# Knee-high pneumatic compression stocking, left leg

**Who needs it and why**
- A university rehabilitation workshop runs supervised compression sessions. It needs a stocking that squeezes calf and foot separately.
- 20 a year, built in its own workshop and sewing room.

**Air**
- Two zones, calf and foot, each filled to 50 mmHg.
- One zone at a time, each full within 60 s.
- The air source is worn on the leg. Only electric leads go to the operator's box.

**Safety**
- No zone above 75 mmHg after any single fault.
- On power loss or stop, both zones fall below 10 mmHg within 30 s.
- With the air off, the stocking stays up by itself at less than 15 mmHg. A leg that swells by 15 mm in girth gets less than 50 mmHg.
- The air source must not fit an infusion port.

**The leg**
- Foot 270 mm long. Girth about 255 mm at the ankle and 380 mm at the calf, 280 mm above the floor.
- The ankle moves 20 degrees up and 45 degrees down.
- The top stays below 460 mm, so that the knee bends freely.
- At most 250 g, worn.
- At most 2 mm of material under the foot, with no seam there.

**Use**
- Indoors, sitting and standing, with a few steps between.
- Put on and taken off by hand, without tools.
- Hand wash at 30 °C. Everything electrical comes off first and goes back within 1 mm of its place.

**The operator's box (exists)**
- Supplies 5 V and 3.4 W, serial commands and a stop button.
- Its leads come down past the knee.

# The design

## What 50 mmHg asks of the cloth

50 mmHg is 0.0067 N/mm². Round a calf of 380 mm girth it pulls the cloth with 0.0067 × 380 / 2π = 0.4 N per millimetre of height. I set the relief valves at 65 mmHg, which raises this to 0.53 N/mm. Every seam and closure round the leg carries that load. It is small, so thin cloth will do: stocking, chamber walls and panels are all 0.5 mm.

Swelling is the harder case. A garment that can't stretch would press without limit on a leg that grows by 15 mm.

## Air on the sides, stretch front and back

A chamber all round the leg would squeeze most evenly. But its outer skin must not stretch, so it would leave nothing to give, and it would put welds under the foot. I use a panel of coated nylon on each side, with short-stretch knit between them. The knit gives 50 per cent at 0.5 N/mm and then stops.

The ankle decides. Between the stitch lines, and without the part backed by the zip's tape, about 80 mm of knit is free to stretch there. A swelling of 15 mm adds 15/80 × 1 N/mm = 0.19 N/mm, or about 33 mmHg. With the 7.5 mmHg of resting grip that makes about 40 mmHg.

Back strip and sole are cut narrower than they lie, by about 3 mm at the ankle and 6 mm at the calf. That gives the resting grip.

Each panel carries two chambers. A wall of film-faced stretch fabric is welded to its inside by a 4 mm weld that starts 9 mm from the panel's side edges. The stitches there run at 7 mm, and the top ones pass about 2 mm above the weld, so no needle hole meets the air.

## Getting it over the heel

A pull-on stocking needs no closure. The ankle opens to about 255 + 35 = 290 mm, but the girth round heel and instep is more than 320 mm, so it won't pass. A 360 mm coil zip therefore runs from the cuff onto the instep. A knit guard behind it keeps the slider off the skin.

A hook flap runs from beside the zip to the outer panel and takes in the girth. The zip still carries the hoop load. Each of its two tongues laps a 20 mm loop tab by 60 mm. At 0.06 N/mm² that holds 72 N, or 144 N together. The hoop load over the flap is below 65 N even at 0.53 N/mm over 120 mm.

## Nothing but cloth underfoot

From the heel forward the panels end on the sides of the foot. The sole is one piece from heel to toe, with a 1 mm terry tread sewn on round its rim, above the floor. Together they are 1.5 mm thick.

## One pump, four valves

Two pumps, one for each zone, would save the fill valves. Run together with two vent valves they draw 0.5 + 0.2 + 0.02 = 0.72 A, or 3.6 W, which is too much. Run in turn they fill no faster than one and add a second motor of 11 g.

So one pump feeds both zones. Each zone has a fill valve that is shut without current and a vent valve that is open without current. While one zone fills and the other holds its air, pump, three valves and electronics take 0.25 + 0.3 + 0.02 = 0.57 A, or 2.85 W. The stop button cuts all five drives, and both zones empty.

The air needs 0.0067 N/mm² × 11,000 mm³/s = 74 mW. The pump's shaft gives 0.0008 N m × 838 rad/s = 0.67 W, which leaves ample room for losses. On a valve's 1 mm orifice the relief pressure pushes with 0.007 N, against 0.4 N from the plunger's drive.

One relief valve guards the supply line. Each zone has another on its manifold, which still works when both of the zone's valves are shut.

## A pack that comes off for the wash

Pump, valves and electronics sit on one board of 104 × 48 mm. On the foot they would swing with every step, and the shin has the zip. The flap's tabs take the front of the outer panel, so the pack goes on the inner calf. The price is a pack that stands some 40 mm toward the other leg. In the few steps of a session the other foot can catch on it and bring the wearer down. Pack and flap must therefore change sides, and the flap's pressure on a swollen leg be worked out again.

A printed nylon saddle with a 1.6 mm shell follows the calf. Hook-and-loop tape holds it, and two 4 mm studs on the panel enter 4.6 mm holes, so it returns within 0.3 mm either way.

A 6 × 4 mm silicone tube round the back of the leg joins the two chambers of each zone. Only two air couplings then have to be opened. They are Luer slips with the female half on the pump's side; an infusion port is female too, so the two can't mate. Two caps, parked on the saddle, shut the stocking's tees in the wash.

The feed tubes between manifolds and couplings are PVC, 3 mm outside with a 1.5 mm bore. Their thick wall resists kinking in the short bows, and PVC bonds to ABS with solvent. The other thin tubes are 3 × 2 mm silicone. Where they meet a manifold or sleeve they go over turned steel stubs, whose 2.9 mm crest stretches the bore by 45 per cent.

The box's six-core ribbon and the stop lead are tied to bridges on the saddle, with slack toward their plugs. A tug stops there and not at the solder.

## Making twenty a year

Cloth is cut from flat patterns by laser, so a changed leg size needs no cutting dies. The pieces are then eased onto a form of the leg. The panels' nylon is coated with polyurethane on both faces, so walls and ports weld to the inside, and tapes and studs to the outside.

The manifolds are milled from ABS, with straight drillings only. Sleeves and stubs are turned. Keepers are cut from stainless sheet, and the pump's supports from rubber. The saddle is printed because it has a curved shell, bosses and bridges in one piece. Pump, valves, sensor, zip, ports and tees are bought.

## Order of work and service

The stocking is sewn first, with zip and guard already on the front strip. Each panel gets its tapes and ports before its walls close the chambers, and is then stitched on. The flap follows.

The pack is built on the bench and pressed onto its tape. The zones' tees, couplings and tubes come last, with the hanging exhaust tube. One screw and a steel keeper hold each pair of valves, so a valve can be changed without breaking a bond.

## Check against the brief

- **Air at 50 mmHg, each zone in 60 s:** to be tested. I estimate 47 s for the calf and 32 s for the foot.
- **75 mmHg after one fault:** to be tested. The relief valves open at 65 mmHg, but their pressure at full pump flow isn't known.
- **Below 10 mmHg in 30 s without power:** to be tested. I estimate 21 s for the calf.
- **Resting grip below 15 mmHg:** to be tested. It is uneven, at an estimated 5 to 11 mmHg. Whether that keeps the stocking up with the pack on it isn't shown either, and has to be tried on the leg.
- **Swollen leg below 50 mmHg:** about 40 mmHg at the ankle and 44 mmHg under the lower end of the shut flap, which bridges part of the knit. Both are by calculation, if the knit behaves as assumed. To be tested.
- **Infusion port:** missed. The pump's side ends in female halves, which fit none, but the stocking's own male cones would. The zones are therefore vented first and the caps go on as soon as the pack is off. A forgotten cap could still let air into a vein, so both couplings must become limb-cuff ones to IEC 80369-5, which fit no Luer part. They may be bulkier, so their room beside the pack and the way of the feed tubes have to be worked out.
- **Ankle movement:** to be tested. Only cloth and the zip cross the joint, but they fold there.
- **Top below 460 mm:** met, at 410 mm.
- **250 g:** estimated at 210 g, to be weighed.
- **Underfoot:** met, at 1.5 mm without a seam.
- **A few steps between:** missed, since the other foot can catch on the pack. For its place on the outer calf, saddle, ports, tubes and leads have to be laid out anew.
- **By hand, wash and return within 1 mm:** met by the layout. The washing itself is to be tested.
- **5 V, 3.4 W:** met with three valves on. One zone fills at a time and the other's fill valve needs no current, so the most is 0.26 + 0.3 + 0.02 = 0.58 A, or 2.9 W. All four valves would bring it to 3.4 W, with nothing left for the coils' tolerance, so the controller must never switch them all on while the pump runs. Left alone, the pump's starting peak, up to its stall current of 0.94 A, would miss the limit, so the controller cuts the pump's current off at 0.68 − 0.42 = 0.26 A. Of the stall torque of 0.003 N m that leaves 0.003 × 0.26 / 0.94 = 0.00083 N m, hardly more than the pump takes when running. Whether it then starts against 50 mmHg is to be tested with the box.

There are weak spots. ISO 80369-7 keeps the Luer coupling for needles and infusion lines, so clinical use would need another one in any case. One sensor reads both zones in turn, with the pump stopped. The exhaust tee hangs on its tubes; if it is pulled off, the zones still vent.

## Not to be worn yet: pack and couplings

The model that follows still has the pack on the inner calf and Luer couplings. Both hold up its release.

design.py (build123d, millimetres) builds the pieces and their assembly, and ends with product, the parts list, where each made piece names the folder of its shop programs. Its other words: bodies: what moves as one, the first standing still; joins: how the copies of a body hold; joints: a tree, each at 0 in the pose drawn; holds_by: the pair that keeps a setting, or hand, or load; couples: gears, screws, belts and cables; cables: drawn only; order: each copy with the way it comes from, and how far; show: about six seconds of the product at work; stands: false if it is held, hung or bolted down; flexes: a piece that bends as the hinge; bends: pressed aside as the other moves; in_place: wound, tied or threaded where it sits; yearly: how many are made in a year; spec: the ratings, loads, sizes and flows of such a product; turn: leaves its place by turning; drives: what moves each axis. Part 1 of 3:

FILE: design.py
"""Knee-high pneumatic compression stocking for the left leg: two air zones, with pump and valves on the calf."""

import functools
import math

from build123d import *


# ================================================================ sizes: the garment
# The last: the leg's shape from the cuff round the heel to the toes. Each row is a section between a point on the shin or instep
# (x, z) and one on the calf, heel or sole (x, z). Then the y of its inner side, outer side, front and back; how far its widest line
# lies toward the front, in per cent
LAST = [
    (101, 410, -40, 396, -56, 56, -12, 0, 0, 2.1, 2.1),
    (100, 396, -40, 373, -57, 57, -12, 0, 0, 2.1, 2.1),
    (97, 336, -40, 326, -57, 58, -6, 0, 0, 2.2, 2.1),
    (94, 280, -35, 278, -54, 55, -2, 0, 0, 2.2, 2.1),
    (89, 222, -22, 220, -45, 46, -4, 0, 0, 2.2, 2.1),
    (85, 166, -8, 156, -36, 37, -6, 0, 0, 2.1, 2.0),
    (87, 140, -6, 122, -34, 34, -4, 0, 5, 2.0, 2.0),
    (93, 121, -4, 88, -35, 33, -1, 0, 10, 2.0, 2.0),
    (97, 106, -5, 56, -36, 33, 0, 0, 10, 2.0, 2.0),
    (103, 96, -7, 26, -36, 34, 0, 0, 5, 2.0, 2.3),
    (110, 90, 5, 6, -36, 35, 0, 0, -5, 2.0, 2.8),
    (120, 84, 38, 2, -34, 36, 0, 0, -20, 2.0, 3.6),
    (136, 76, 92, 3, -33, 42, 0, 8, -30, 1.9, 3.4),
    (164, 57, 142, 3, -38, 52, 0, 10, -35, 1.8, 3.4),
    (202, 37, 188, 2, -45, 57, 4, 10, -20, 2.2, 3.4),
    (226, 28, 220, 1.6, -45, 32, -12, -4, -15, 2.3, 3.2),
    (247, 22, 245, 2.5, -43, -1, -24, -22, -5, 2.3, 2.8),
    (259, 16, 258, 5, -39, -18, -28, -28, 0, 2.2, 2.2),
    (263, 10.6, 263, 10.4, -33, -26, -29, -29, 0, 2.0, 2.0),
]
# A place on the garment is (row, angle). Rows count from the cuff; the angle runs from the front (0) over the inner side (90) to the back (180).
CUFF, PANEL_TOP, TOP_STITCH, CHAMBER_TOP = 0, 0.9, 0.97, 1.02  # the top stitches pass above the chamber's weld
DIVIDER, HEEL, ZIP_END, TOE_EDGE, TOE_TIP = 5, 9.5, 12, 14, 18
INNER, OUTER = 1, -1
ZONES = {"calf": (CHAMBER_TOP, DIVIDER), "foot": (DIVIDER, TOE_EDGE)}
# Angles at each row down to the toe edge
ZIP_LINE = [25, 24, 25, 25, 23, 19, 10, 6, 4, 2, 0, -2, -4, -4, 0]
FRONT_EDGE = {INNER: [62, 61, 55, 54, 51, 43, 38, 33, 27, 22, 20, 18, 17, 17, 20],
              OUTER: [8, 7, 1, -3, -2, 8, 16, 19, 20, 20, 20, 20, 19, 14, 15]}
BACK_EDGE = {INNER: [160, 160, 160, 160, 160, 161, 164, 165, 164, 155, 138, 129, 126, 126, 125],
             OUTER: [156, 156, 155, 151, 141, 129, 126, 128, 131, 132, 130, 125, 121, 120, 120]}
STITCH_IN, STITCH, STITCH_GAP, THREAD = 7, 13, 5, 0.7  # running stitch: from the edge, its length, its gap, the thread
ALLOWANCE, TOE_LAP = 7, 0.2  # cloth beyond the needle and lap of the stocking's flatlock seams: along the leg in mm, at the toe cap in rows
HEEL_LAP, TOE_SIDE_LAP = 0.3, 22  # laps of the sole's seams: with the back strip in rows, with the toe cap in degrees
SEAM_LAP = STITCH_IN + ALLOWANCE  # by so much the strips and the sole reach under the panels
KNIT, WALL, PANEL = 0.5, 0.5, 0.5  # thickness of stocking, chamber wall and green panel
KNIT_GIVE, KNIT_LOAD = 0.5, 0.5  # the strips' short-stretch knit gives by this share under this hoop load in N/mm, and then stops
TREAD_ROWS, TREAD_T, TREAD_EDGE = (10, 17), 1, [148, 137, 131, 129, 128, 128, 128, 130]  # the wear sole: its rows, its thickness and its edge's angle at each row
SEWING, WELD = STITCH_IN + 2, 4  # the panel's sewing margin and the weld inside it
SWELL, RISE = 2.5, 16  # depth of the lightly filled chambers, and the width over which they rise
ON_PANEL = KNIT + WALL + SWELL + PANEL
# Folds in which the inner panel is eased below the cuff and round ankle and instep: the places of both ends; then their height and half their width
FOLDS = [((1.35, 122), (1.35, 95)), ((5.35, 124), (5.4, 88)), ((6.35, 134), (6.4, 86)), ((6.5, 100), (6.35, 52)), ((6.7, 118), (7.3, 90)), ((6.95, 83), (6.9, 57)),
         ((7.65, 79), (7.25, 48)), ((9.6, 60), (10.6, 32)), ((11, 66), (11.4, 34)), ((12.1, 70), (12.35, 36)), ((12.75, 64), (12.85, 36))]
FOLD_HIGH, FOLD_HALF = 1.4, 5

# Elbow ports: the row and angle of the hole
PORTS = {("calf", INNER): ((1.33, 81), (2.3, 84)), ("foot", INNER): ((5.7, 75), (4.3, 68)),
         ("calf", OUTER): ((1.4, -100), (1.45, -120)), ("foot", OUTER): ((5.7, -76), (5.5, -106))}
PORT_LIFT, PORT_BLEND = 1.3, 9  # the chamber's depth under a port, and the width over which its flat blends out
END_RAMP, SIDE_RAMP = 2, 3  # the width over which that flat falls to a weld
PORT_D, PORT_NECK, PORT_NECK_H, PORT_BEND, PORT_HIGH, PORT_REACH = 8, 10, 1.6, 4.5, 6.2, 12
PORT_FLANGE, PORT_FLANGE_T, PORT_HOLE = 18, 0.5, 10.2  # the flange lies inside the panel
PORT_STANDOFF, PORT_PIP = 0.5, 2  # four pips keep the chamber's wall from shutting the port as it vents

ZIP_TAPE, ZIP_TAPE_T, ZIP_TAIL = 26, 0.5, 0.25  # size 5 coil zip, sewn behind the front strip; its tape runs on past the coil by so many rows
ZIP_LANE = 13  # the opening in the front strip, in which the upper plate of the slider runs
ZIP_GUARD = 25
ZIP_CHAIN, ZIP_CORD, ZIP_HIGH, ZIP_PITCH = 6, 4, 1.6, 3.5
ZIP_STOP = (4, 8, 2.8)  # the stop at the zip's closed end
SLIDER_ROWS, SLIDER_DROP, ZIP_TRAVEL = (1, 4.9), 4, 220  # the straight run down the shin
ZIP_CENTRE, ZIP_AXIS, ZIP_TURN = (96, 18, -4), (0.12, -1, -0.17), 64  # the bend onto the instep: its centre from the slider, its axis and its angle
SLIDER_L, SLIDER_W, SLIDER_T, SLIDER_PLAY = 12, 10, 1.2, 0.7
PULL_L, PULL_W, PULL_T = 25, 7, 1
# The hook strip is a flap, sewn along its edge beside the zip. A tongue at each end lies on a loop tab on the outer panel; drawn further along the tabs, it takes in the girth
HOOK_ROWS, HOOK_FROM_ZIP, HOOK_W, HOOK_ROOT, HOOK_T = (3, 5), 7, 12, 5, 1
TONGUE, FLAP_OPEN = 63, 70
TAB_ROWS, TAB_IN, TAB_L = {"upper": (3.1, 3.45), "lower": (4.59, 4.98)}, 3, 75  # the tabs start so far inside the panel's edge

# ================================================================ sizes: tubes and fittings
THICK, THIN = (6, 4), (3, 2)  # silicone tubes, outside and bore
FEED, FEED_SEAT, FEED_DEEP = (3, 1.5), 3.1, 4.5  # the thick-walled PVC tube that feeds a zone, and the sockets in which both its ends are solvent-bonded
# Each zone's coupling is a Luer slip, ISO 80369-7, with its female half on the pump's side, where it fits no infusion port. Taper; the cone's tip, length and bore; the socket's mouth and depth
LUER_TAPER, LUER_TIP, LUER_L, LUER_BORE, LUER_MOUTH, LUER_DEEP = 0.06, 4, 7.5, 2.4, 4.3, 8
LUER_GRIP = 0.03  # pushed home, the cone is so much larger than the socket
LUER_GAP = LUER_L - (LUER_MOUTH + LUER_GRIP - LUER_TIP) / LUER_TAPER
CAP_D, CAP_L, CAP_RIB, CAP_RIBS = 6.5, 10, 0.8, 8
BARB = {THICK: (4.8, 6.5, 2.8), THIN: (2.5, 4, 1.3)}  # the barb of the bought fittings for each: crest, length, bore
SOCKET_D, SOCKET_L = 5, 6.8  # takes the thick barb, with 0.2 of play for the adhesive that seals it
TEE_D, TEE_LEG, EXHAUST_LEG, EXHAUST_BRANCH, JOINER_L = 5.5, 12.5, 16, 4.5, 3
TEE_RIBS, TEE_RIB_D, TEE_RIB_L, TEE_COLLAR = (4, 9), 6.2, 0.8, 7  # ribs on a tee's legs, and the collar behind each barb
LONG_SLEEVE, SHORT_SLEEVE, RED_SLEEVE = (17, 7, 6), (12, 7, 6), (16, 7, 6)  # length, and diameter at both ends
SLEEVE_CHAMFER = 0.3
# A barbed stub, bonded into sleeve or manifold, takes each thin tube on the pack, for good. It stretches the bore by 20 per cent on its neck and by 45 on its crest
STUB_D, STUB_IN, STUB_SEAT, STUB_DEEP, STUB_COLLAR, STUB_COLLAR_L = 2.4, 3.8, 2.5, 4, 3.2, 0.5
STUB_L, STUB_NECK, STUB_CREST, STUB_LAND, STUB_TIP = 6, 2.5, 2.9, 0.5, 2
SILENCER_D, SILENCER_L, SILENCER_NOSE = 7, 21, 9

# ================================================================ sizes: the pack on the calf
# Its places are (u, v, w): across the board toward the shin, up the board, and off the board's underside.
BOARD = Pos(6, -61, 248) * Rot(0, 0, -9) * Rot(100, 0, 0) * Rot(0, 0, 1)
BOARD_W, BOARD_L, BOARD_T, BOARD_R = 48, 104, 1.6, 1
BOARD_SCREWS, BOARD_HOLE = [(-12, 48.5), (4, 48.5), (-12, -48.5), (17, -48.5)], 2.4
SADDLE_ROWS, SADDLE_REAR, SADDLE_FRONT, SADDLE_T = (2.55, 4.4), [130, 148, 149, 148, 138, 136, 136], (96, 92), 1.6  # rows, and angles at even steps between them
SADDLE_POSTS, BOSS_D, BOSS_PILOT, BOSS_DEEP, POST_D = [(-10, -12), (15, -14), (11, 37), (6, -37)], 5.5, 1.8, 7, 3.5
MOUNT_ROWS, MOUNT_ANGLES = (2.6, 4.35), (128, 97)  # hook-and-loop tape under the saddle
# Two studs on the panel enter holes in the saddle: they place the pack, and take a tug off tape and tubes
LOCATORS, LOCATOR_D, LOCATOR_H, LOCATOR_FLANGE, LOCATOR_FLANGE_T, LOCATOR_PLAY = [(2.8, 108), (4, 108)], 4, 5.5, 10, 0.5, 0.6
CAP_PEGS, CAP_RACK = [(-15, -24, -6.5), (-15, -36, -6.5)], (3, 18, 6)  # the wash caps park on two cones under the board's rear edge
ANCHORS, ANCHOR, ANCHOR_ROOF = {"tether": (2.99, 143), "stop": (3.35, 143)}, (7, 8, 3), 1.5  # bridges on the saddle to which the leads are tied

MODULES = {"calf": Pos(7.5, 37, BOARD_T) * Rot(0, 0, 180), "foot": Pos(9, -37, BOARD_T)}  # a manifold's valve face
MANIFOLD_W, MANIFOLD_L, MANIFOLD_H, MANIFOLD_R = 9, 22, 10, 0.6
CHANNEL, SIDE_PORT, CHANNEL_PAST, SEAT_X, GALLERY_X, EXHAUST_Y, RELIEF_Y = 1.5, 1.2, 0.3, -3.2, -6.4, 8.2, 2  # its drillings
BUNG_D, BUNG_L = 2, 2  # shuts the exhaust's cross drilling
MANIFOLD_SCREW, MANIFOLD_PEG, PEG_D, PEG_L = (-6.5, 8.2), (-5, -7), 2, 1.4  # the screw comes up through the board
ZONE_RELIEF_D, ZONE_RELIEF_L, ZONE_RELIEF_STEM = 6, 6, 2
VALVE_Y, VALVE_W, VALVE_BODY, VALVE_COIL, VALVE_CAP = {"fill": -5.2, "vent": 5.2}, 8, 2.5, 8.5, 3
VALVE_L = VALVE_BODY + VALVE_COIL + VALVE_CAP
SPIGOT_D, SPIGOT_L, SPIGOT_PLAY, PORT_RISE, ORIFICE = 2, 2.3, 0.1, 2.5, 1
SEAL_W, SEAL_T, SEAL_ROOM = 4, 0.5, 0.4  # a valve's face seal, squeezed by 20 per cent
KEEPER_T, KEEPER_PLAY, KEEPER_SCREW_L, KEEPER_PILOT = 1.21, 0.2, 20, 5.5  # a plate and one screw between the coils draw both valves onto the manifold
BOBBIN_D, PLUNGER_D, PLUNGER_L, PLUNGER_SEAT, VALVE_STROKE = 4, 2.4, 6, 1.2, 0.5
PITCH, VALVE_PITCH, PIN, VALVE_PIN_L, VALVE_PLUG = 2.54, 1.5, 0.5, 2.3, (5, 4.5, 3.4)  # the plug is a JST ZHR-2
PLUG_GRIP = 0.04  # a plug's spring contacts and detents are drawn as this interference

PUMP_V, PUMP_W, PUMP_PAD_T, PUMP_PAD_R = -4, 20, 1, 2
PUMP = Pos(0, PUMP_V, BOARD_T + PUMP_PAD_T + PUMP_W / 2) * Rot(0, 90, 0)  # the motor's front face; z is the shaft
MOTOR_D, MOTOR_L, MOTOR_WALL, SHAFT_D, ARMATURE_D, MOTOR_TAG, MOTOR_VENT = 15.5, 14, 0.5, 1.5, 10.4, 3.5, 2
CRANKCASE_D, CRANKCASE_NECK, CRANKCASE_L, CARRIER_L, VALVE_PLATE_L, HEAD_L, NOZZLE_L = 17.5, 4.5, 8, 4, 2, 3, 2
PUMP_CORNER, PUMP_SCREW, PUMP_SCREW_D = 3, 7.7, 1.4
WOBBLE_Z, WOBBLE_TILT, CRANK_D, CRANK_PIN = 6, 10, 6, 1
CUP_CIRCLE, CUP_D, CUP_WALL, CUP_FLOOR, STEM_D, DIAPHRAGM_D, DIAPHRAGM_T = 4.5, 6, 0.4, 8.3, 1.4, 17, 0.5
DIAPHRAGM_SQUEEZE, PUMP_RPM = 0.1, 8000
TIE_U, TIE_W, TIE_T, TIE_HEAD, TIE_SLOT = 2.5, 2.5, 0.8, (3, 4.5, 4.5), (3.6, 2)
# The tie draws the pump's neck into a rubber cradle right under it; a second cradle bears the motor, and the pad the head. For each: u, and the diameter that it takes
CRADLES, CRADLE_W, CRADLE_H, CRADLE_T, CRADLE_SQUEEZE = {"neck": (TIE_U, CRANKCASE_D), "motor": (-9, MOTOR_D)}, 16, 4.5, 4, 0.2
CRADLE_AXIS = PUMP_PAD_T + PUMP_W / 2 + CRADLE_SQUEEZE

RAIL_U, RAIL_W, RAIL_TEES = (TEE_D - BOARD_W) / 2, BOARD_T + TEE_COLLAR / 2, (19, -20.5)  # the supply line along the board's rear edge; its tees lie on their collars
RAIL_TIES = (RAIL_TEES[0] - 6.5, RAIL_TEES[1] + 6.5)  # each tee is tied down between two ribs
INLINE_D, RELIEF_L, RELIEF_CAP, CHECK_U, CHECK_L = 7, 12, (5, 7), 13.5, 6  # relief and check valve
SENSOR_U, SENSOR_W, SENSOR_H, DIP_ROWS = 18.8, 10, 7.5, 7.62
EXHAUST_W, EXHAUST_SLANT = 27, 12
TERMINAL_U, TERMINAL_V, TERMINAL, TERMINAL_PIN, TERMINAL_ENTRY = 20.2, {"calf": 43, "foot": 31}, (6.2, 10.6, 8.5), 1.1, 3
SOCKET_U, SOCKET_PITCH, SOCKET_DEEP, SOCKET_HIGH, SOCKET_PIN = -18, 2, 7.6, 4.8, 0.75  # JST PH, under the rear edge
SOCKETS = {"tether": (28, 6), "stop": (6, 2)}  # v, and the number of poles
PUMP_PADS, PUMP_PAD_HOLE = [(21, 9), (21, 11.6)], 1
PUMP_PLUG = Pos(-11, 11.5, 15) * Rot(0, 0, 10)
PLUG_L, PLUG_SOCKET_L, PLUG_W, PLUG_T, PLUG_NOSE = 7, 10, 5.4, 3, 4
WIRE, CORE, RIBBON_PITCH, GREY_D, TWIST = 1.1, 0.95, 1, 1.8, 9

# ================================================================ sizes: what hangs free, in the product's frame
SILENCER_AT, SILENCER_WAY = (13, -68, 111), (2, 1, -10)
RIBBON = [(-46, -42, 275), (-49, -53, 275), (-48, -66, 268), (-42, -74, 256), (-27, -82, 244), (-7, -89, 234), (12, -95, 231), (30, -98, 236),
          (42, -100, 250), (48, -101, 265), (43, -100, 277), (29, -98, 288), (13, -95, 298), (-2, -90, 312), (-14, -84, 330), (-25, -78, 355), (-41, -70, 405)]
SHIN_RIBBON = [(-26, -74, 405), (0, -79, 362), (16, -81, 336), (32, -82, 323), (48, -82, 320), (63, -79, 323), (76, -71, 331), (94, -55, 341),
               (107, -30, 350), (110, -5, 355), (110, 15, 364), (104, 28, 381), (100, 36, 405)]
GREY_LEAD = [(-42, -42, 254), (-38, -54, 254), (-28, -65, 263), (-26, -66, 279), (-39, -63, 294), (-50, -57, 313), (-56, -54, 341), (-66, -48, 405)]
RIBBON_FACE, TIE_TAILS = (0.5, -0.7, 0.5), [(-30, -84, 247), (-26, -76, 243)]
EXHAUST_TAIL = [(6, -81, 216), (-7, -77, 218), (-21, -72, 225)]

REST_PRESSURE, PRESSURE, RELIEF_PRESSURE = 0.001, 0.0067, 0.0087  # N/mm2: 7.5 mmHg with the zip shut, 50 at work, 65 at the relief valves
PUMP_FLOW = 11000  # mm3 a second against that pressure: the walls' stroke and the knit's give take 47 s on the calf and 32 s on the foot
STANDING = (Align.CENTER, Align.CENTER, Align.MIN)
HANGING = (Align.CENTER, Align.CENTER, Align.MAX)


# ================================================================ the last, and cloth laid on it
def blend(values, row):
    """The value between two rows, on a smooth curve through all of them."""
    k = max(0, min(int(row), len(values) - 2))
    t, b, c = row - k, values[k], values[k + 1]
    a = values[k - 1] if k else 2 * b - c
    d = values[k + 2] if k + 2 < len(values) else 2 * c - b
    return b + t * (c - a + t * (2 * a - 5 * b + 4 * c - d + t * (3 * (b - c) + d - a))) / 2


def ease(t):
    t = max(0, min(t, 1))
    return t * t * (3 - 2 * t)


def steps(a, b, count):
    return [a + (b - a) * k / count for k in range(count + 1)]


@functools.cache
def station(row):
    return [blend(column, row) for column in zip(*LAST)]


@functools.cache
def on_last(row, angle):
    xf, zf, xb, zb, inner, outer, yf, yb, widest, nf, nb = station(row)
    c, s = math.cos(math.radians(angle)), math.sin(math.radians(angle))
    n = (nf + nb + (nf - nb) * c) / 2
    r = (abs(c) ** n + abs(s) ** n) ** (-1 / n)
    c, s, middle = r * c, r * s, (inner + outer) / 2
    f = (1 + c + widest / 100 * (1 - c * c)) / 2
    y = middle - s * (outer - inner) / 2 + (1 - s * s) * (yb + (yf - yb) * f - middle)
    return Vector(xb + (xf - xb) * f, y, zb + (zf - zb) * f)


def downward(row, angle):
    return on_last(row + 0.1, angle) - on_last(row - 0.1, angle)


@functools.cache
def normal(row, angle):
    return (on_last(row, angle + 1) - on_last(row, angle - 1)).cross(downward(row, angle)).normalized()


@functools.cache
def outward(row, angle):
    """The step, within the row's section, that goes 1 mm off the last."""
    xf, zf, xb, zb = station(row)[:4]
    square, n = Vector(zf - zb, 0, xb - xf).normalized(), normal(row, angle)
    flat = n - square * n.dot(square)
    return flat / flat.dot(flat)


def above(row, angle, height):
    return on_last(row, angle) + outward(row, angle) * height


def aside(row, angle, mm):
    """The angle that lies so many millimetres further round."""
    for step in [mm / 4] * 4:
        angle += 2 * step / (on_last(row, angle + 1) - on_last(row, angle - 1)).length
    return angle


def arc(row, start, end):
    """The way round the last between two angles."""
    points = [on_last(row, angle) for angle in steps(start, end, 60)]
    return sum((b - a).length for a, b in zip(points, points[1:]))


def facing(origin, way, up):
    """A plane whose x runs along way and whose z is as near to up as it can be."""
    way = Vector(way).normalized()
    return Plane(origin, way, Vector(up) - way * way.dot(Vector(up)))


def walk(place, start, end, gaps):
    """Values from start to end at which the curve place(value) has gone on by the next of the gaps, which repeat."""
    found, run, fine = [start], 0, steps(start, end, 1500)
    for a, b in zip(fine, fine[1:]):
        run += (place(b) - place(a)).length
        if run >= gaps[(len(found) - 1) % len(gaps)]:
            run -= gaps[(len(found) - 1) % len(gaps)]
            found.append(b)
    return found


def panel_edges(side, inset=0):
    """A panel's front and back edge at a row, moved inward by inset."""
    return lambda row: (aside(row, side * blend(FRONT_EDGE[side], row), side * inset), aside(row, side * blend(BACK_EDGE[side], row), -side * inset))


def seams(row, side):
    """The cut edges of the front and the back strip under one panel."""
    return panel_edges(side, SEAM_LAP)(row)


def zip_edges(left, right):
    return lambda row: (aside(row, blend(ZIP_LINE, row), left), aside(row, blend(ZIP_LINE, row), right))


@functools.cache
def port_seat(zone, side):
    """The flat under a port, on the inside of the panel; x is the way that its socket points."""
    hole, aim = PORTS[zone, side]
    origin = above(*hole, KNIT + WALL + PORT_LIFT)
    way = above(*aim, KNIT + WALL + SWELL) - origin
    return facing(origin, way if side == INNER else way - normal(*hole) * way.dot(normal(*hole)), normal(*hole))


@functools.cache
def fold_crests():
    """Points along all folds, each with its height."""
    return [(tuple(on_last(r0 + (r1 - r0) * t, a0 + (a1 - a0) * t)), FOLD_HIGH * math.sin(math.pi * t)) for (r0, a0), (r1, a1) in FOLDS for t in steps(0, 1, 30)]


@functools.cache
def under_panel(row, angle):
    """How far a panel's inside stands off the last: on the knit at its margins, on the wall at the welds, lifted between them, flat at a port."""
    side, zone, here = (INNER if angle > 10 else OUTER), ("calf" if row < DIVIDER else "foot"), on_last(row, angle)
    from_sides = [(here - on_last(row, edge)).length for edge in panel_edges(side)(row)]
    from_ends = [(on_last(max(row, CHAMBER_TOP), angle) - on_last(end, angle)).length for end in ZONES[zone]]
    lift = SWELL * math.prod(ease((d - WELD) / RISE) for d in from_ends + [d - SEWING for d in from_sides])
    if side == INNER:
        place = tuple(here)
        lift *= 1 + max(high * ease(1 - math.dist(crest, place) / FOLD_HALF) for crest, high in fold_crests()) / SWELL
    port, height = port_seat(zone, side), KNIT + WALL * ease(min(from_sides) / SEWING) + lift
    near = 1 - ease(((above(row, angle, height) - port.origin).length - PORT_FLANGE / 2) / PORT_BLEND)
    if near:
        flat = (port.origin - here).dot(port.z_dir) / outward(row, angle).dot(port.z_dir)
        height += near * ease((min(from_ends) - WELD) / END_RAMP) * ease((min(from_sides) - SEWING - WELD) / SIDE_RAMP) * (flat - height)
    return height


def patch(rows, edges, base, lift, count, fit=0.04):
    """A face over those rows and between the two angles edges(row). It lies lift above base, which is a height or a function of the place."""
    height = base if callable(base) else lambda row, angle: base
    return Face.make_surface_from_array_of_points([[above(row, a, height(row, a) + lift) for a in steps(*edges(row), count)] for row in rows], tol=fit, min_deg=3)


def layer(rows, edges, base, under, over, count, fit=0.04):
    """The cloth between two such faces, which keep within fit of their points."""
    inside, outside = (patch(rows, edges, base, lift, count, fit) for lift in (under, over))
    rim = [Face.make_surface_from_curves(a, b) for a, b in zip(inside.edges(), outside.edges())]
    return Solid(Shell([inside, outside, *rim])).fix()


def rows_of(first, last, each=6):
    return steps(first, last, round(each * (last - first)))


# ================================================================ the garment's pieces
# Each is cut flat to its pattern and eased onto its part of the last, where it is drawn as it lies when worn.
# Only the knit between the panels' stitch lines stretches, and not where the zip's tape backs it.
# That span is 80 mm at the ankle, 100 at the calf and 157 at the ball of the foot, and it has 35, 41 and 70 mm of girth left to give.
# With the pump off, an ankle that has swollen by 15 mm gets 41 mmHg at most, and a calf 26 to 29.
def take_in(row):
    """By so much back strip and sole are cut narrower than they lie, for the resting pressure. Their laps keep their width"""
    if row > TOE_EDGE:
        return take_in(TOE_EDGE) * ease(TOE_EDGE + 1 - row)
    (inner_front, inner_back), (outer_front, outer_back) = (panel_edges(side, STITCH_IN)(row) for side in (INNER, OUTER))
    span = arc(row, outer_front, inner_front) - ZIP_TAPE * ease(ZIP_END + 1 - row) + arc(row, inner_back, 360 + outer_back)
    strain = KNIT_GIVE * REST_PRESSURE * arc(row, 0, 360) / (2 * math.pi) / KNIT_LOAD
    return span * strain / (1 + strain)


def rear_seam(row, side):
    """Where back strip and sole end on that side: under the panel, and beyond it on the toes' widest line."""
    angle = seams(min(row, TOE_EDGE), side)[1]
    return angle + (side * 90 - angle) * ease((row - TOE_EDGE) / 2)


def rear_edges(row):
    return rear_seam(row, INNER), 360 + rear_seam(row, OUTER)


def rear_edges_as_cut(row):
    return [aside(row, angle, way * take_in(row) / 2) for angle, way in zip(rear_edges(row), (1, -1))]


def under_laps(row, angle):
    """The height of what passes under the sole's heel end, behind, or under the toe cap, in front."""
    def dip(edge, lap):
        return ease(1 + (row - edge) / lap) * ease(2 - (row - edge) / lap)

    behind = ease(abs(angle) / 30 - 2)
    return -KNIT * (dip(HEEL, HEEL_LAP) * behind + dip(TOE_EDGE, TOE_LAP) * (1 - behind))


BACK_ROWS, TOE_ROWS = rows_of(CUFF, HEEL + HEEL_LAP, 8), rows_of(TOE_EDGE, TOE_TIP, 8)
SOLE_ROWS = rows_of(HEEL, TOE_EDGE, 8) + TOE_ROWS[1:]
CLOSE_FIT, EASY_FIT = 0.01, 0.06  # for the tight curves round the foot's edge, and for the panels' folds


def make_front_strip():
    with BuildPart() as part:
        add(layer(rows_of(CUFF, TOE_EDGE + TOE_LAP, 8), lambda row: (seams(row, OUTER)[0], seams(row, INNER)[0]), under_laps, 0, KNIT, 16))
        add(layer(rows_of(CUFF - ZIP_TAIL, ZIP_END), zip_edges(-ZIP_LANE / 2, ZIP_LANE / 2), 0, -1, KNIT + 1, 4), mode=Mode.SUBTRACT)
    return part.part


def make_zip_guard():
    """Lies behind the zip and is sewn along one edge only, so that the slider lifts it and can't catch the skin"""
    with BuildPart() as part:
        add(layer(rows_of(CUFF, ZIP_END + ZIP_TAIL), zip_edges(-ZIP_GUARD / 2, ZIP_GUARD / 2), -ZIP_TAPE_T, -KNIT, 0, 8))
    return part.part


def make_back_strip():
    """Runs down the calf. Behind the heel it passes under the sole and is flatlocked to it; the seam's curve shapes the heel"""
    with BuildPart() as part:
        add(layer(BACK_ROWS, rear_edges, under_laps, 0, KNIT, 20))
    return part.part


def make_sole():
    """One piece from heel to toe, so that no seam lies under the foot. It is also the toe's lower half"""
    with BuildPart() as part:
        add(layer(SOLE_ROWS, rear_edges, 0, 0, KNIT, 36, CLOSE_FIT))
    return part.part


def tread_edges(grow=0):
    """The tread's edges at a row, moved outward by grow."""
    def edges(row):
        angle = blend(TREAD_EDGE, row - TREAD_ROWS[0])
        return aside(row, angle, -grow), aside(row, 360 - angle, grow)

    return edges


def make_tread():
    """Wear sole of long-stretch terry with grip dots, which takes no hoop load. It is zigzagged on round its rim, above the floor"""
    with BuildPart() as part:
        add(layer(rows_of(*TREAD_ROWS, 8), tread_edges(), KNIT, 0, TREAD_T, 36, CLOSE_FIT))
    return part.part


def stocking_side(side):
    """Its seam allowances lie under both strips, the sole and the toe cap. It rises between them to touch the chambers' walls, but is drawn at one height"""
    def edges(row):
        front, back = seams(row, side)
        return aside(row, front, -side * ALLOWANCE), aside(row, back, side * ALLOWANCE)

    with BuildPart() as part:
        add(layer(rows_of(CUFF, TOE_EDGE + TOE_LAP, 8), edges, under_laps, -KNIT, 0, 22))
    return part.part


def make_inner_stocking_side():
    return stocking_side(INNER)


def make_outer_stocking_side():
    return stocking_side(OUTER)


def make_toe_cap():
    """The toe's upper half, which laps the sole round the toes' edge and is flatlocked to it."""
    def lap(row):
        return ease((TOE_TIP - row) / 2)  # it runs out at the tip

    def onto_sole(row, angle):
        return KNIT * ease(2 * lap(row)) * ease(1 + max(angle - rear_seam(row, INNER), rear_seam(row, OUTER) - angle) / TOE_SIDE_LAP)

    with BuildPart() as part:
        add(layer(TOE_ROWS, lambda row: [rear_seam(row, side) + side * TOE_SIDE_LAP * lap(row) for side in (OUTER, INNER)], onto_sole, 0, KNIT, 44, CLOSE_FIT))
    return part.part


def green_panel(side):
    """Nylon that gives only on the bias, the outer wall of both chambers on its side. Both faces are coated with polyurethane: walls and ports are welded to the inside, loop tapes and studs to the outside."""
    rows = rows_of(PANEL_TOP, 1.5, 40) + rows_of(1.5, 2, 16)[1:] + rows_of(2, 4, 10)[1:] + rows_of(4, 7, 14)[1:] + rows_of(7, TOE_EDGE - 3, 8)[1:] + rows_of(TOE_EDGE - 3, TOE_EDGE, 14)[1:]
    with BuildPart() as part:
        add(layer(rows, panel_edges(side), under_panel, 0, PANEL, 56, EASY_FIT))
        with Locations(*(port_seat(zone, side) for zone in ZONES)):
            Cylinder(PORT_HOLE / 2, 2 * PORT_LIFT, mode=Mode.SUBTRACT)
    return part.part


def panel_as_cut(side):
    """A panel is cut as it lies with its chambers empty, flat on their walls, so that it leaves no slack and the knit keeps the resting pressure.
    As the chambers fill, its edges draw in by up to 3 mm each and the knit gives that girth. They are drawn where they lie at rest"""
    holes = [port_seat(zone, side).location * Cylinder(PORT_HOLE / 2, 2 * ON_PANEL) for zone in ZONES]
    return (patch(rows_of(PANEL_TOP, TOE_EDGE, 8), panel_edges(side), KNIT + WALL, 0, 22) - holes).face()


def make_inner_panel():
    return green_panel(INNER)


def make_outer_panel():
    return green_panel(OUTER)


def chamber_wall(zone, side):
    """Stretch fabric faced with polyurethane film, welded all round to the panel; the air presses it against the leg"""
    with BuildPart() as part:
        add(layer(rows_of(*ZONES[zone], 8), panel_edges(side, SEWING), KNIT, 0, WALL, 22))
    return part.part


def make_inner_calf_wall():
    return chamber_wall("calf", INNER)


def make_outer_calf_wall():
    return chamber_wall("calf", OUTER)


def make_inner_foot_wall():
    return chamber_wall("foot", INNER)


def make_outer_foot_wall():
    return chamber_wall("foot", OUTER)


def tab_edges(row):
    front = panel_edges(OUTER, TAB_IN)(row)[0]
    return aside(row, front, -TAB_L), front


def under_flap(row, angle):
    """How far the hook strip stands off the last: on the knit at its root, and from there up onto the tabs."""
    root, tab = zip_edges(-HOOK_FROM_ZIP - HOOK_ROOT, 0)(row)[0], tab_edges(row)[1]
    return KNIT + ease((root - angle) / (root - tab)) * (under_panel(row, min(angle, tab)) + PANEL + HOOK_T - KNIT)


def make_hook_strip():
    """Its hooks face the leg, and it is shut after the zip. Each tongue laps its tab by 60 mm as drawn, and holds 72 N at 0.06 N/mm2.
    The hoop load over the flap's length is 43 N at work and 55 N when the relief valves open, 30 N of it on the upper tongue."""
    edge = -HOOK_FROM_ZIP - HOOK_W
    with BuildPart() as part:
        add(layer(rows_of(*HOOK_ROWS, 14), zip_edges(edge - TONGUE, -HOOK_FROM_ZIP), under_flap, 0, HOOK_T, 48))
        add(layer(rows_of(TAB_ROWS["upper"][1], TAB_ROWS["lower"][0]), zip_edges(edge - TONGUE - 2, edge), 0, -1, ON_PANEL + 3 * HOOK_T, 4), mode=Mode.SUBTRACT)
    return part.part


def loop_tab(which):
    """Welded all over its back to the bare panel, before the chambers are closed. The panel's front stitches later pass through its loaded end."""
    with BuildPart() as part:
        add(layer(steps(*TAB_ROWS[which], 10), tab_edges, under_panel, PANEL, PANEL + HOOK_T, 40))
    return part.part


def make_upper_loop_tab():
    return loop_tab("upper")


def make_lower_loop_tab():
    return loop_tab("lower")


@functools.cache
def zip_seat(row):
    """A plane on the zip's tape; x runs down the zip."""
    place = lambda r: on_last(r, blend(ZIP_LINE, r))
    return facing(place(row), place(row + 0.05) - place(row - 0.05), normal(row, blend(ZIP_LINE, row)))


def make_zip_tape():
    with BuildPart() as part:
        add(layer(rows_of(CUFF, ZIP_END + ZIP_TAIL), zip_edges(-ZIP_TAPE / 2, ZIP_TAPE / 2), 0, -ZIP_TAPE_T, 0, 8))
    return part.part


def make_zip_coil():
    """Both rows of teeth, closed: a tooth and a gap in turn."""
    sections = []
    for k, row in enumerate(walk(lambda row: on_last(row, blend(ZIP_LINE, row)), CUFF + 0.1, ZIP_END - 0.2, [ZIP_PITCH / 2])):
        half, high = (ZIP_CORD / 2, ZIP_HIGH / 2) if k % 2 else (ZIP_CHAIN / 2, ZIP_HIGH)
        corners = [(0, -half, 0), (0, half, 0), (0, half - 0.6, high), (0, 0.6 - half, high)]
        sections.append(Face(Wire.make_polygon(map(zip_seat(row).from_local_coords, corners))))
    with BuildPart() as part:
        loft(sections, ruled=True, clean=False)
    return part.part


def make_zip_stop():
    with BuildPart() as part:
        Box(*ZIP_STOP, align=(Align.MAX, Align.CENTER, Align.MIN))
        fillet(part.edges().group_by(Axis.Z)[-1], 0.8)
    return part.part


def make_zip_slider():
    """Its wedge and lower plate, which lies between tape and guard and is as wide as the upper one, are left off"""
    high = ZIP_HIGH + SLIDER_PLAY
    with BuildPart() as part:
        with BuildSketch(Plane.XY.offset(SLIDER_PLAY)):
            Trapezoid(SLIDER_W + 1, SLIDER_L, 85, rotation=-90)
        extrude(amount=ZIP_HIGH + SLIDER_T)
        fillet(part.edges().filter_by(lambda e: e.bounding_box().size.Z > 1), 1)
        Box(2 * SLIDER_L, ZIP_CHAIN + 2 * SLIDER_PLAY, high, align=STANDING, mode=Mode.SUBTRACT)
        with Locations((0, 0, high + SLIDER_T)):  # the bridge that holds the pull
            Box(SLIDER_L - 3, 2.4, PULL_T + 1.4, align=STANDING)
            Box(SLIDER_L - 6, 2.4, PULL_T + 0.3, align=STANDING, mode=Mode.SUBTRACT)
    return part.part


def make_zip_pull():
    with BuildPart() as part:
        with BuildSketch():
            with Locations((PULL_L / 2, 0)):
                RectangleRounded(PULL_L, PULL_W, 2)
            with Locations((4.6, 0)):
                Rectangle(5, 3, mode=Mode.SUBTRACT)
            with Locations((PULL_L - 4, 0)):
                Circle(1.5, mode=Mode.SUBTRACT)
        extrude(amount=PULL_T)
    return part.part


def make_port():
    """Soft elbow that comes through the panel's hole. Its flange is welded to the coating, so the air presses the seam shut and never meets the cut weave. z = 0 is the panel's inside."""
    with BuildPart() as part:
        with BuildLine(Plane.XZ) as way:
            FilletPolyline((0, 0), (0, PORT_HIGH), (PORT_REACH, PORT_HIGH), radius=PORT_BEND)
        with BuildSketch():
            Circle(PORT_D / 2)
        sweep(path=way.line)
        Cone(PORT_NECK / 2, PORT_D / 2 + 0.2, PORT_NECK_H, align=STANDING)
        Cylinder(PORT_FLANGE / 2, PORT_FLANGE_T, align=HANGING)
        with Locations((0, 0, -PORT_FLANGE_T)), PolarLocations(PORT_D / 2, 4):
            Cylinder(PORT_PIP / 2, PORT_STANDOFF, align=HANGING)
        with BuildSketch():
            Circle(THICK[1] / 2)
        sweep(path=way.line, mode=Mode.SUBTRACT)
        Cylinder(THICK[1] / 2, PORT_FLANGE_T, align=HANGING, mode=Mode.SUBTRACT)
        with Locations(Plane.YZ.offset(PORT_REACH) * Pos(0, PORT_HIGH)):
            Cone(THICK[1] / 2, THICK[1] / 2 + SLEEVE_CHAMFER, SLEEVE_CHAMFER, align=HANGING, mode=Mode.SUBTRACT)
    return part.part


# ================================================================ fittings and tubes
@functools.cache
def barb(tube):
    """A barb of two ridges for that tube, standing on z = 0; the fitting that carries it is bored afterwards."""
    (crest, length, _), root = BARB[tube], tube[1]
    with BuildPart() as part:
        with BuildSketch(Plane.XZ):
            ridge = lambda z: [(root / 2, z), (crest / 2, z), (crest / 2, z + length * 0.2)]
            Polygon(*[(0, 0), (root / 2, 0), *ridge(length * 0.15), *ridge(length * 0.55), (root / 2 - 0.05, length), (0, length)], align=None)
        revolve(axis=Axis.Z)
    return part.part


def pointing(origin, way):
    """A place whose z runs along way."""
    return Plane(origin, z_dir=way).location


@functools.cache
def luer_cone():
    """The male cone, standing on z = 0; the fitting that carries it is bored afterwards."""
    with BuildPart() as part:
        Cone((LUER_TIP + LUER_TAPER * LUER_L) / 2, LUER_TIP / 2, LUER_L, align=STANDING)
        chamfer(part.edges().sort_by(Axis.Z)[-1], SLEEVE_CHAMFER)
    return part.part


def luer_socket():
    """The female cone's half outline, from its mouth at z = 0 to its floor."""
    c = SLEEVE_CHAMFER
    return [(LUER_MOUTH / 2 + c, 0), *(((LUER_MOUTH - LUER_TAPER * z) / 2, z) for z in (c, LUER_DEEP))]


def tee(legs, ribs=()):
    """legs: the way, the length to the barb and the tube of each; a leg without a tube ends in a Luer cone. ribs: the place along a leg and the diameter of each."""
    with BuildPart() as part:
        Sphere(TEE_D / 2 + 0.3, rotation=(20, 30, 0))
        for way, length, tube in legs:
            with Locations(pointing((0, 0, 0), way)):
                Cylinder(tube[0] / 2 + 0.5 if tube == THIN else TEE_D / 2, length, align=STANDING)
                with Locations((0, 0, length)):
                    add(barb(tube) if tube else luer_cone())
                for run, d in ribs:
                    with Locations((0, 0, run)):
                        Cylinder(d / 2, TEE_RIB_L, align=STANDING)
        Sphere(BARB[THICK][2] / 2 + 0.7, rotation=(20, 30, 0), mode=Mode.SUBTRACT)
        for way, length, tube in legs:
            tip, bore = BARB[tube][1:] if tube else (LUER_L, LUER_BORE)
            with Locations(pointing((0, 0, 0), way)):
                Cylinder(bore / 2, length + tip, align=STANDING, mode=Mode.SUBTRACT)
    return part.part


def ribbed_tee(*tubes):
    ribs = [*((run, TEE_RIB_D) for run in TEE_RIBS), (TEE_LEG - TEE_RIB_L, TEE_COLLAR)]
    return tee([(way, TEE_LEG, tube) for way, tube in zip(((1, 0, 0), (-1, 0, 0), (0, 1, 0)), tubes)], ribs)


def make_tee():
    return ribbed_tee(THICK, THICK, THICK)


def make_zone_tee():
    """Stays on the stocking. Its cone takes the red sleeve, or a cap in the wash."""
    return ribbed_tee(None, THICK, THICK)


def make_exhaust_tee():
    return tee([((1, 0, 0), EXHAUST_LEG, THICK), ((-1, 0, 0), EXHAUST_LEG, THICK), ((0, 0, -1), EXHAUST_BRANCH, THIN)])


def make_joiner():
    with BuildPart() as part:
        Cylinder(TEE_COLLAR / 2, JOINER_L, align=STANDING)
        with Locations(Pos(0, 0, JOINER_L), Rot(180, 0, 0)):
            add(barb(THICK))
        Cylinder(BARB[THICK][2] / 2, 2 * (JOINER_L + BARB[THICK][1]), mode=Mode.SUBTRACT)
    return part.part


def barb_socket():
    """The half outline of the socket for a 4 mm barb, from its mouth at z = 0 to its floor."""
    return [(SOCKET_D / 2 + SLEEVE_CHAMFER, 0), (SOCKET_D / 2, SLEEVE_CHAMFER), (SOCKET_D / 2, SOCKET_L)]


def sleeve(length, big, small):
    """Reducer: the socket at z = 0 is bonded over a 4 mm barb, and a stub is bonded into the far end."""
    c = SLEEVE_CHAMFER
    with BuildPart() as part:
        with BuildSketch(Plane.XZ):
            Polygon((big / 2, 0), (small / 2, length), (STUB_SEAT / 2 + c, length), (STUB_SEAT / 2, length - c), (STUB_SEAT / 2, SOCKET_L), *barb_socket()[::-1], align=None)
        revolve(axis=Axis.Z)
    return part.part


def make_long_sleeve():
    return sleeve(*LONG_SLEEVE)


def make_short_sleeve():
    return sleeve(*SHORT_SLEEVE)


def make_red_sleeve():
    """The pack's half of a coupling: it is twisted onto the zone's tee, and the feed tube is bonded into its far end."""
    (length, big, small), c, seat, bore = RED_SLEEVE, SLEEVE_CHAMFER, FEED_SEAT / 2, FEED[1] / 2
    with BuildPart() as part:
        with BuildSketch(Plane.XZ):
            Polygon((big / 2, 0), (small / 2, length), (seat + c, length), (seat, length - c), (seat, length - FEED_DEEP), (bore, length - FEED_DEEP), (bore, LUER_DEEP),
                    *luer_socket()[::-1], align=None)
        revolve(axis=Axis.Z)
    return part.part


def make_wash_cap():
    """Shuts a zone's tee while the stocking is washed"""
    with BuildPart() as part:
        with BuildSketch(Plane.XZ):
            Polygon((CAP_D / 2, 0), (CAP_D / 2, CAP_L), (0, CAP_L), (0, LUER_DEEP), *luer_socket()[::-1], align=None)
        revolve(axis=Axis.Z)
        with Locations((0, 0, CAP_L)), PolarLocations(CAP_D / 2, CAP_RIBS):
            Box(CAP_RIB, CAP_RIB, CAP_L / 2, align=HANGING)
    return part.part


def make_silencer():
    with BuildPart() as part:
        Cone(SILENCER_D / 2, SILENCER_D / 2 - 0.5, SILENCER_L, align=STANDING)
        with Locations((0, 0, SILENCER_L)):
            Cone(SILENCER_D / 2 - 1, SILENCER_D / 2 - 1.4, SILENCER_NOSE, align=STANDING)
        with Locations(Rot(180, 0, 0)):
            add(barb(THICK))
        Cylinder(BARB[THICK][2] / 2, 2 * (SILENCER_L + SILENCER_NOSE), mode=Mode.SUBTRACT)
    return part.part


def make_check_valve():
    with BuildPart() as part:
        Cylinder(INLINE_D / 2, CHECK_L, align=STANDING)
        chamfer(part.edges().filter_by(GeomType.CIRCLE), 1)
        with Locations(Pos(0, 0, CHECK_L), Rot(180, 0, 0)):
            add(barb(THIN))
        Cylinder(BARB[THIN][2] / 2, 4 * CHECK_L, mode=Mode.SUBTRACT)
        with Locations((0, 0, CHECK_L / 2)):  # the flap's room
            Cylinder(INLINE_D / 2 - 1.2, CHECK_L / 2, mode=Mode.SUBTRACT)
    return part.part


def make_relief_valve():
    """In line, with its spring and seat under the cap at the side."""
    with BuildPart() as part:
        Cylinder(INLINE_D / 2, RELIEF_L, align=STANDING)
        with Locations((0, 0, RELIEF_L)):
            add(barb(THIN))
        with Locations(pointing((0, 0, RELIEF_L - 3), (-1, 0, 0))):
            Cylinder(RELIEF_CAP[0] / 2, RELIEF_CAP[1], align=STANDING)
        Cylinder(SOCKET_D / 2, SOCKET_L, align=STANDING, mode=Mode.SUBTRACT)
        Cylinder(BARB[THIN][2] / 2, 2 * RELIEF_L, align=STANDING, mode=Mode.SUBTRACT)
    return part.part


def make_zone_relief():
    """Stands on a manifold's gallery, so that it guards its zone while both valves are shut. Spring and poppet lie under its cap."""
    with BuildPart() as part:
        Cylinder(ZONE_RELIEF_D / 2, ZONE_RELIEF_L, align=STANDING)
        chamfer(part.edges().sort_by(Axis.Z)[-1], 0.6)
        Cylinder(STUB_D / 2, ZONE_RELIEF_STEM, align=HANGING)
        Cylinder(BARB[THIN][2] / 2, 2 * ZONE_RELIEF_STEM, mode=Mode.SUBTRACT)
        with Locations((0, 0, ZONE_RELIEF_L)):  # the outlet
            Cylinder(CHANNEL / 2, ZONE_RELIEF_L / 3, align=HANGING, mode=Mode.SUBTRACT)
    return part.part


def hose(tube, start, end, reach=None, via=()):
    """A tube between two mouths. A mouth is a place whose z points into the tube; over the length of a barb or socket from each the tube is straight.
    Between them it is a curve that leaves each mouth with that reach and is drawn toward the points via."""
    (a, a_way), (b, b_way) = ((place.position, Plane(place).z_dir) for place in (start, end))
    lead = (FEED_DEEP if tube == FEED else BARB[tube][1]) + 0.5
    with BuildPart() as part:
        with BuildLine() as way:
            if reach:
                bow = Bezier(a + a_way * lead, a + a_way * (lead + reach[0]), *via, b + b_way * (lead + reach[1]), b + b_way * lead, mode=Mode.PRIVATE)
                Spline(*(a + a_way * run for run in steps(0, lead, 3)[:-1]), *(bow @ t for t in steps(0, 1, 20)), *(b + b_way * run for run in steps(lead, 0, 3)[1:]),
                       tangents=(a_way, -b_way), tangent_scalars=(1, 1))
            else:
                Line(a, b)
        with BuildSketch(Plane(start)):
            Circle(tube[0] / 2)
            Circle(tube[1] / 2, mode=Mode.SUBTRACT)
        sweep(path=way.line)
    return part.part

# ================================================================ valves
def manifold_drillings():
    """Each hole's mouth, its way into the block, its diameter and its depth."""
    fill, vent, end, seat_z = VALVE_Y["fill"], VALVE_Y["vent"], MANIFOLD_L / 2, VALVE_W / 2
    gallery_z = seat_z + PORT_RISE
    # Each passage: mouth, way, the seat at its mouth, and how far it runs to the one that it meets
    passages = {"supply": ((SEAT_X, -end, seat_z), (0, 1, 0), STUB_SEAT, STUB_DEEP, end + fill),
                "zone": ((GALLERY_X, -end, gallery_z), (0, 1, 0), FEED_SEAT, FEED_DEEP, end + vent),
                "exhaust": ((SEAT_X, EXHAUST_Y, MANIFOLD_H), (0, 0, -1), STUB_SEAT, STUB_DEEP, MANIFOLD_H - seat_z),
                "relief": ((GALLERY_X, RELIEF_Y, MANIFOLD_H), (0, 0, -1), STUB_SEAT, ZONE_RELIEF_STEM + 0.2, MANIFOLD_H - gallery_z),
                "bung": ((SEAT_X, end, seat_z), (0, -1, 0), BUNG_D + SPIGOT_PLAY, BUNG_L, end - vent),
                **{f"{job} seat": ((0, y, seat_z), (-1, 0, 0), SPIGOT_D + SPIGOT_PLAY, SPIGOT_L, -SEAT_X) for job, y in VALVE_Y.items()}}
    return {**{name: [(at, way, seat, deep), (at, way, CHANNEL, run + CHANNEL_PAST)] for name, (at, way, seat, deep, run) in passages.items()},
            **{f"{job} side": [((0, y, gallery_z), (-1, 0, 0), SIDE_PORT, CHANNEL_PAST - GALLERY_X)] for job, y in VALVE_Y.items()},
            "keeper": [((0, 0, seat_z), (-1, 0, 0), BOSS_PILOT, KEEPER_PILOT)],
            "foot": [((*MANIFOLD_SCREW, 0), (0, 0, 1), BOSS_PILOT, BOSS_DEEP)]}


def make_manifold():
    """Feeds the fill valve's seat, joins both valves and the relief valve to the zone by a gallery, and leads the vent valve's seat to the stub on top."""
    with BuildPart() as part:
        Box(MANIFOLD_W, MANIFOLD_L, MANIFOLD_H, align=(Align.MAX, Align.CENTER, Align.MIN))
        fillet(part.edges().filter_by(Axis.Z), MANIFOLD_R)
        with Locations(MANIFOLD_PEG):
            Cylinder(PEG_D / 2, PEG_L, align=HANGING)
        for holes in manifold_drillings().values():
            for at, way, d, deep in holes:
                with Locations(pointing(at, way)):
                    Cylinder(d / 2, deep, align=STANDING, mode=Mode.SUBTRACT)
    return part.part


def make_stub():
    """z = 0 is the face of the manifold or sleeve, on which its collar stops."""
    bore, shank, crest_z, tip_z = BARB[THIN][2] / 2, STUB_D / 2, STUB_COLLAR_L + STUB_NECK, STUB_COLLAR_L + STUB_L
    with BuildPart() as part:
        with BuildSketch(Plane.XZ):
            Polygon((bore, -STUB_IN), (shank, -STUB_IN), (shank, 0), (STUB_COLLAR / 2, 0), (STUB_COLLAR / 2, STUB_COLLAR_L), (shank, STUB_COLLAR_L), (shank, crest_z),
                    (STUB_CREST / 2, crest_z), (STUB_CREST / 2, crest_z + STUB_LAND), (STUB_TIP / 2, tip_z), (bore, tip_z), align=None)
        revolve(axis=Axis.Z)
    return part.part


def make_bung():
    with BuildPart() as part:
        Cylinder(BUNG_D / 2, BUNG_L, align=HANGING)
    return part.part


def make_valve_body():
    """Port block, bobbin and pin cap of an 8 mm valve. z is the plunger's axis, from the manifold's face; y points off the board."""
    with BuildPart() as part:
        Cylinder(BOBBIN_D / 2, VALVE_L, align=STANDING)
        for z, thick in ((0, VALVE_BODY), (VALVE_L - VALVE_CAP, VALVE_CAP)):
            with BuildSketch(Plane.XY.offset(z)):
                RectangleRounded(VALVE_W, VALVE_W, 0.6)
            extrude(amount=thick)
        Box(SEAL_W + 1.5, VALVE_W, SEAL_ROOM, align=STANDING, mode=Mode.SUBTRACT)
        with Locations((0, 0, SEAL_ROOM)):  # the pilot
            Cylinder(SPIGOT_D / 2, SEAL_ROOM + SPIGOT_L - 0.2, align=HANGING)
        with Locations((0, 0, VALVE_BODY - 0.5), (0, PORT_RISE, VALVE_BODY - 0.5)):
            Cylinder(ORIFICE / 2, VALVE_BODY + SPIGOT_L, align=HANGING, mode=Mode.SUBTRACT)
        with Locations((0, 0, PLUNGER_SEAT)):
            Cylinder(PLUNGER_D / 2 + 0.05, PLUNGER_L + VALVE_STROKE, align=STANDING, mode=Mode.SUBTRACT)
            with Locations((0, PORT_RISE / 2 + 0.5)):
                Box(ORIFICE + 0.4, PORT_RISE - 1, 0.9, align=STANDING, mode=Mode.SUBTRACT)
        with Locations((0, 0, VALVE_L)), GridLocations(VALVE_PITCH, 0, 2, 1):
            Box(PIN, PIN, VALVE_PIN_L, align=STANDING)
    return part.part


def make_valve_seal():
    with BuildPart() as part:
        with BuildSketch():
            with Locations((0, VALVE_W / 2)):
                RectangleRounded(SEAL_W, (VALVE_W + SEAL_W) / 2, 1.5, align=(Align.CENTER, Align.MAX))
            Circle(SPIGOT_D / 2, mode=Mode.SUBTRACT)
            with Locations((0, PORT_RISE)):
                Circle(SIDE_PORT / 2, mode=Mode.SUBTRACT)
        extrude(amount=SEAL_T)
    return part.part


KEEPER, KEEPER_WINDOW = (2 * VALVE_Y["vent"] + VALVE_W, VALVE_W - 0.6, 1), (VALVE_PLUG[1] + 2 * KEEPER_PLAY, VALVE_PLUG[2] + 2 * KEEPER_PLAY, 0.3)


def make_keeper():
    """Bears on both valves' caps, with a window for each plug."""
    with BuildPart() as part:
        with BuildSketch():
            RectangleRounded(*KEEPER)
            Circle(BOARD_HOLE / 2, mode=Mode.SUBTRACT)
            with Locations(*((y, 0) for y in VALVE_Y.values())):
                RectangleRounded(*KEEPER_WINDOW, mode=Mode.SUBTRACT)
        extrude(amount=KEEPER_T)
    return part.part


def make_valve_coil():
    with BuildPart() as part:
        with BuildSketch(Plane.XY.offset(VALVE_BODY)):
            RectangleRounded(VALVE_W - 0.2, VALVE_W - 0.2, 2)
            Circle(BOBBIN_D / 2, mode=Mode.SUBTRACT)
        extrude(amount=VALVE_COIL)
    return part.part


def make_plunger():
    with BuildPart() as part:
        with Locations((0, 0, PLUNGER_SEAT)):
            Cylinder(PLUNGER_D / 2, PLUNGER_L, align=STANDING)
        chamfer(part.edges().filter_by(GeomType.CIRCLE), 0.2)
    return part.part


def make_valve_plug():
    deep, wide, high = VALVE_PLUG
    with BuildPart() as part:
        with BuildSketch():
            RectangleRounded(wide, high, 0.4)
        extrude(amount=deep)
        with GridLocations(VALVE_PITCH, 0, 2, 1):
            Box(PIN - PLUG_GRIP, PIN - PLUG_GRIP, VALVE_PIN_L + 0.2, align=STANDING, mode=Mode.SUBTRACT)
        with Locations((0, high / 2, deep)):  # the thumb notch
            Box(1.2, 1.2, deep, mode=Mode.SUBTRACT)
    return part.part


# ================================================================ the pump, a bought unit; z is its shaft
CARRIER_Z = CRANKCASE_L
VALVE_PLATE_Z = CARRIER_Z + CARRIER_L
HEAD_Z = VALVE_PLATE_Z + VALVE_PLATE_L
HEAD_TOP = HEAD_Z + HEAD_L
WOBBLE = Pos(0, 0, WOBBLE_Z) * Rot(WOBBLE_TILT, 0, 0)


def pump_slice(z, length):
    """One square slice of the pump's body, with the holes of its four screws."""
    with BuildPart() as part:
        with BuildSketch(Plane.XY.offset(z)):
            RectangleRounded(PUMP_W, PUMP_W, PUMP_CORNER)
            with GridLocations(2 * PUMP_SCREW, 2 * PUMP_SCREW, 2, 2):
                Circle(PUMP_SCREW_D / 2, mode=Mode.SUBTRACT)
        extrude(amount=length)
    return part.part


def make_pump_motor():
    """Can with its magnets, two sintered bushes and two tags."""
    with BuildPart() as part:
        Cylinder(MOTOR_D / 2, MOTOR_L, align=HANGING)
        fillet(part.edges().filter_by(GeomType.CIRCLE), MOTOR_WALL)
        with Locations((0, 0, -MOTOR_L)):
            Cylinder(2.2, 1, align=HANGING)
            with GridLocations(0, 2 * MOTOR_TAG, 1, 2):
                Box(1.5, 0.4, 2, align=HANGING)
        with Locations((0, 0, -1.5)):
            Cylinder(ARMATURE_D / 2 + 0.3, MOTOR_L - 3, align=HANGING, mode=Mode.SUBTRACT)
        Cylinder(SHAFT_D / 2 + 0.02, MOTOR_L + 0.2, align=HANGING, mode=Mode.SUBTRACT)
        with Locations((0, 0, -MOTOR_L)), GridLocations(2 * MOTOR_TAG + 1, 0, 2, 1):  # cooling holes
            Cylinder(MOTOR_VENT / 2, 2, align=STANDING, mode=Mode.SUBTRACT)
    return part.part


def make_pump_rotor():
    """Shaft, three-pole armature and commutator."""
    with BuildPart() as part:
        with Locations((0, 0, -2)):
            Cylinder(ARMATURE_D / 2, MOTOR_L / 2, align=HANGING)
            with PolarLocations(ARMATURE_D / 2, 3):
                Box(ARMATURE_D / 2, 1.5, MOTOR_L / 2, align=HANGING, mode=Mode.SUBTRACT)
            Cylinder(SHAFT_D + 0.2, MOTOR_L - 3.6, align=HANGING)
        with Locations((0, 0, -MOTOR_L)):
            Cylinder(SHAFT_D / 2, MOTOR_L + 2.4, align=STANDING)
    return part.part


def make_pump_crank():
    """Sits on the shaft and carries the slanted pin."""
    with BuildPart() as part:
        with Locations((0, 0, 1.2)):
            Cylinder(CRANK_D / 2, 2, align=STANDING)
        with Locations(WOBBLE * Pos(0, 0, 0.8)):
            Cylinder(CRANK_PIN / 2, WOBBLE_Z - 2, align=HANGING)
        Cylinder(SHAFT_D / 2, 2.4, align=STANDING, mode=Mode.SUBTRACT)
    return part.part


def make_pump_wobble_plate():
    with BuildPart() as part:
        with BuildSketch(Plane.XY.offset(-0.5)):
            Circle(CRANK_D / 2 - 1)
            with PolarLocations(CUP_CIRCLE / 2, 3):
                SlotCenterToCenter(CUP_CIRCLE, STEM_D + 2)
            with PolarLocations(CUP_CIRCLE, 3):
                Circle(STEM_D / 2 + 0.25, mode=Mode.SUBTRACT)
        extrude(amount=1)
        Cylinder(CRANK_PIN + 0.2, 3.6)
        with Locations((0, 0, 0.9)):
            Cylinder(CRANK_PIN / 2 + 0.03, 3, align=HANGING, mode=Mode.SUBTRACT)
    return part.part


def make_pump_crankcase():
    with BuildPart() as part:
        Cylinder(CRANKCASE_D / 2, CRANKCASE_NECK, align=STANDING)
        add(pump_slice(CRANKCASE_NECK, CRANKCASE_L - CRANKCASE_NECK))
        with Locations((0, 0, 1)):
            Cylinder(CRANKCASE_D / 2 - 1, CRANKCASE_L, align=STANDING, mode=Mode.SUBTRACT)
        Cylinder(SHAFT_D, 1, align=STANDING, mode=Mode.SUBTRACT)
        with Locations(pointing((0, 0, WOBBLE_Z), (0, 1, 0))):  # the intake
            Cylinder(0.8, PUMP_W, align=STANDING, mode=Mode.SUBTRACT)
    return part.part


def make_pump_carrier():
    with BuildPart() as part:
        add(pump_slice(CARRIER_Z, CARRIER_L))
        with Locations((0, 0, VALVE_PLATE_Z)):
            Cylinder(DIAPHRAGM_D / 2 + 0.3, DIAPHRAGM_T - DIAPHRAGM_SQUEEZE, align=HANGING, mode=Mode.SUBTRACT)
            with PolarLocations(CUP_CIRCLE, 3):
                Cylinder(CUP_D / 2 + 0.3, CARRIER_L, align=HANGING, mode=Mode.SUBTRACT)
    return part.part
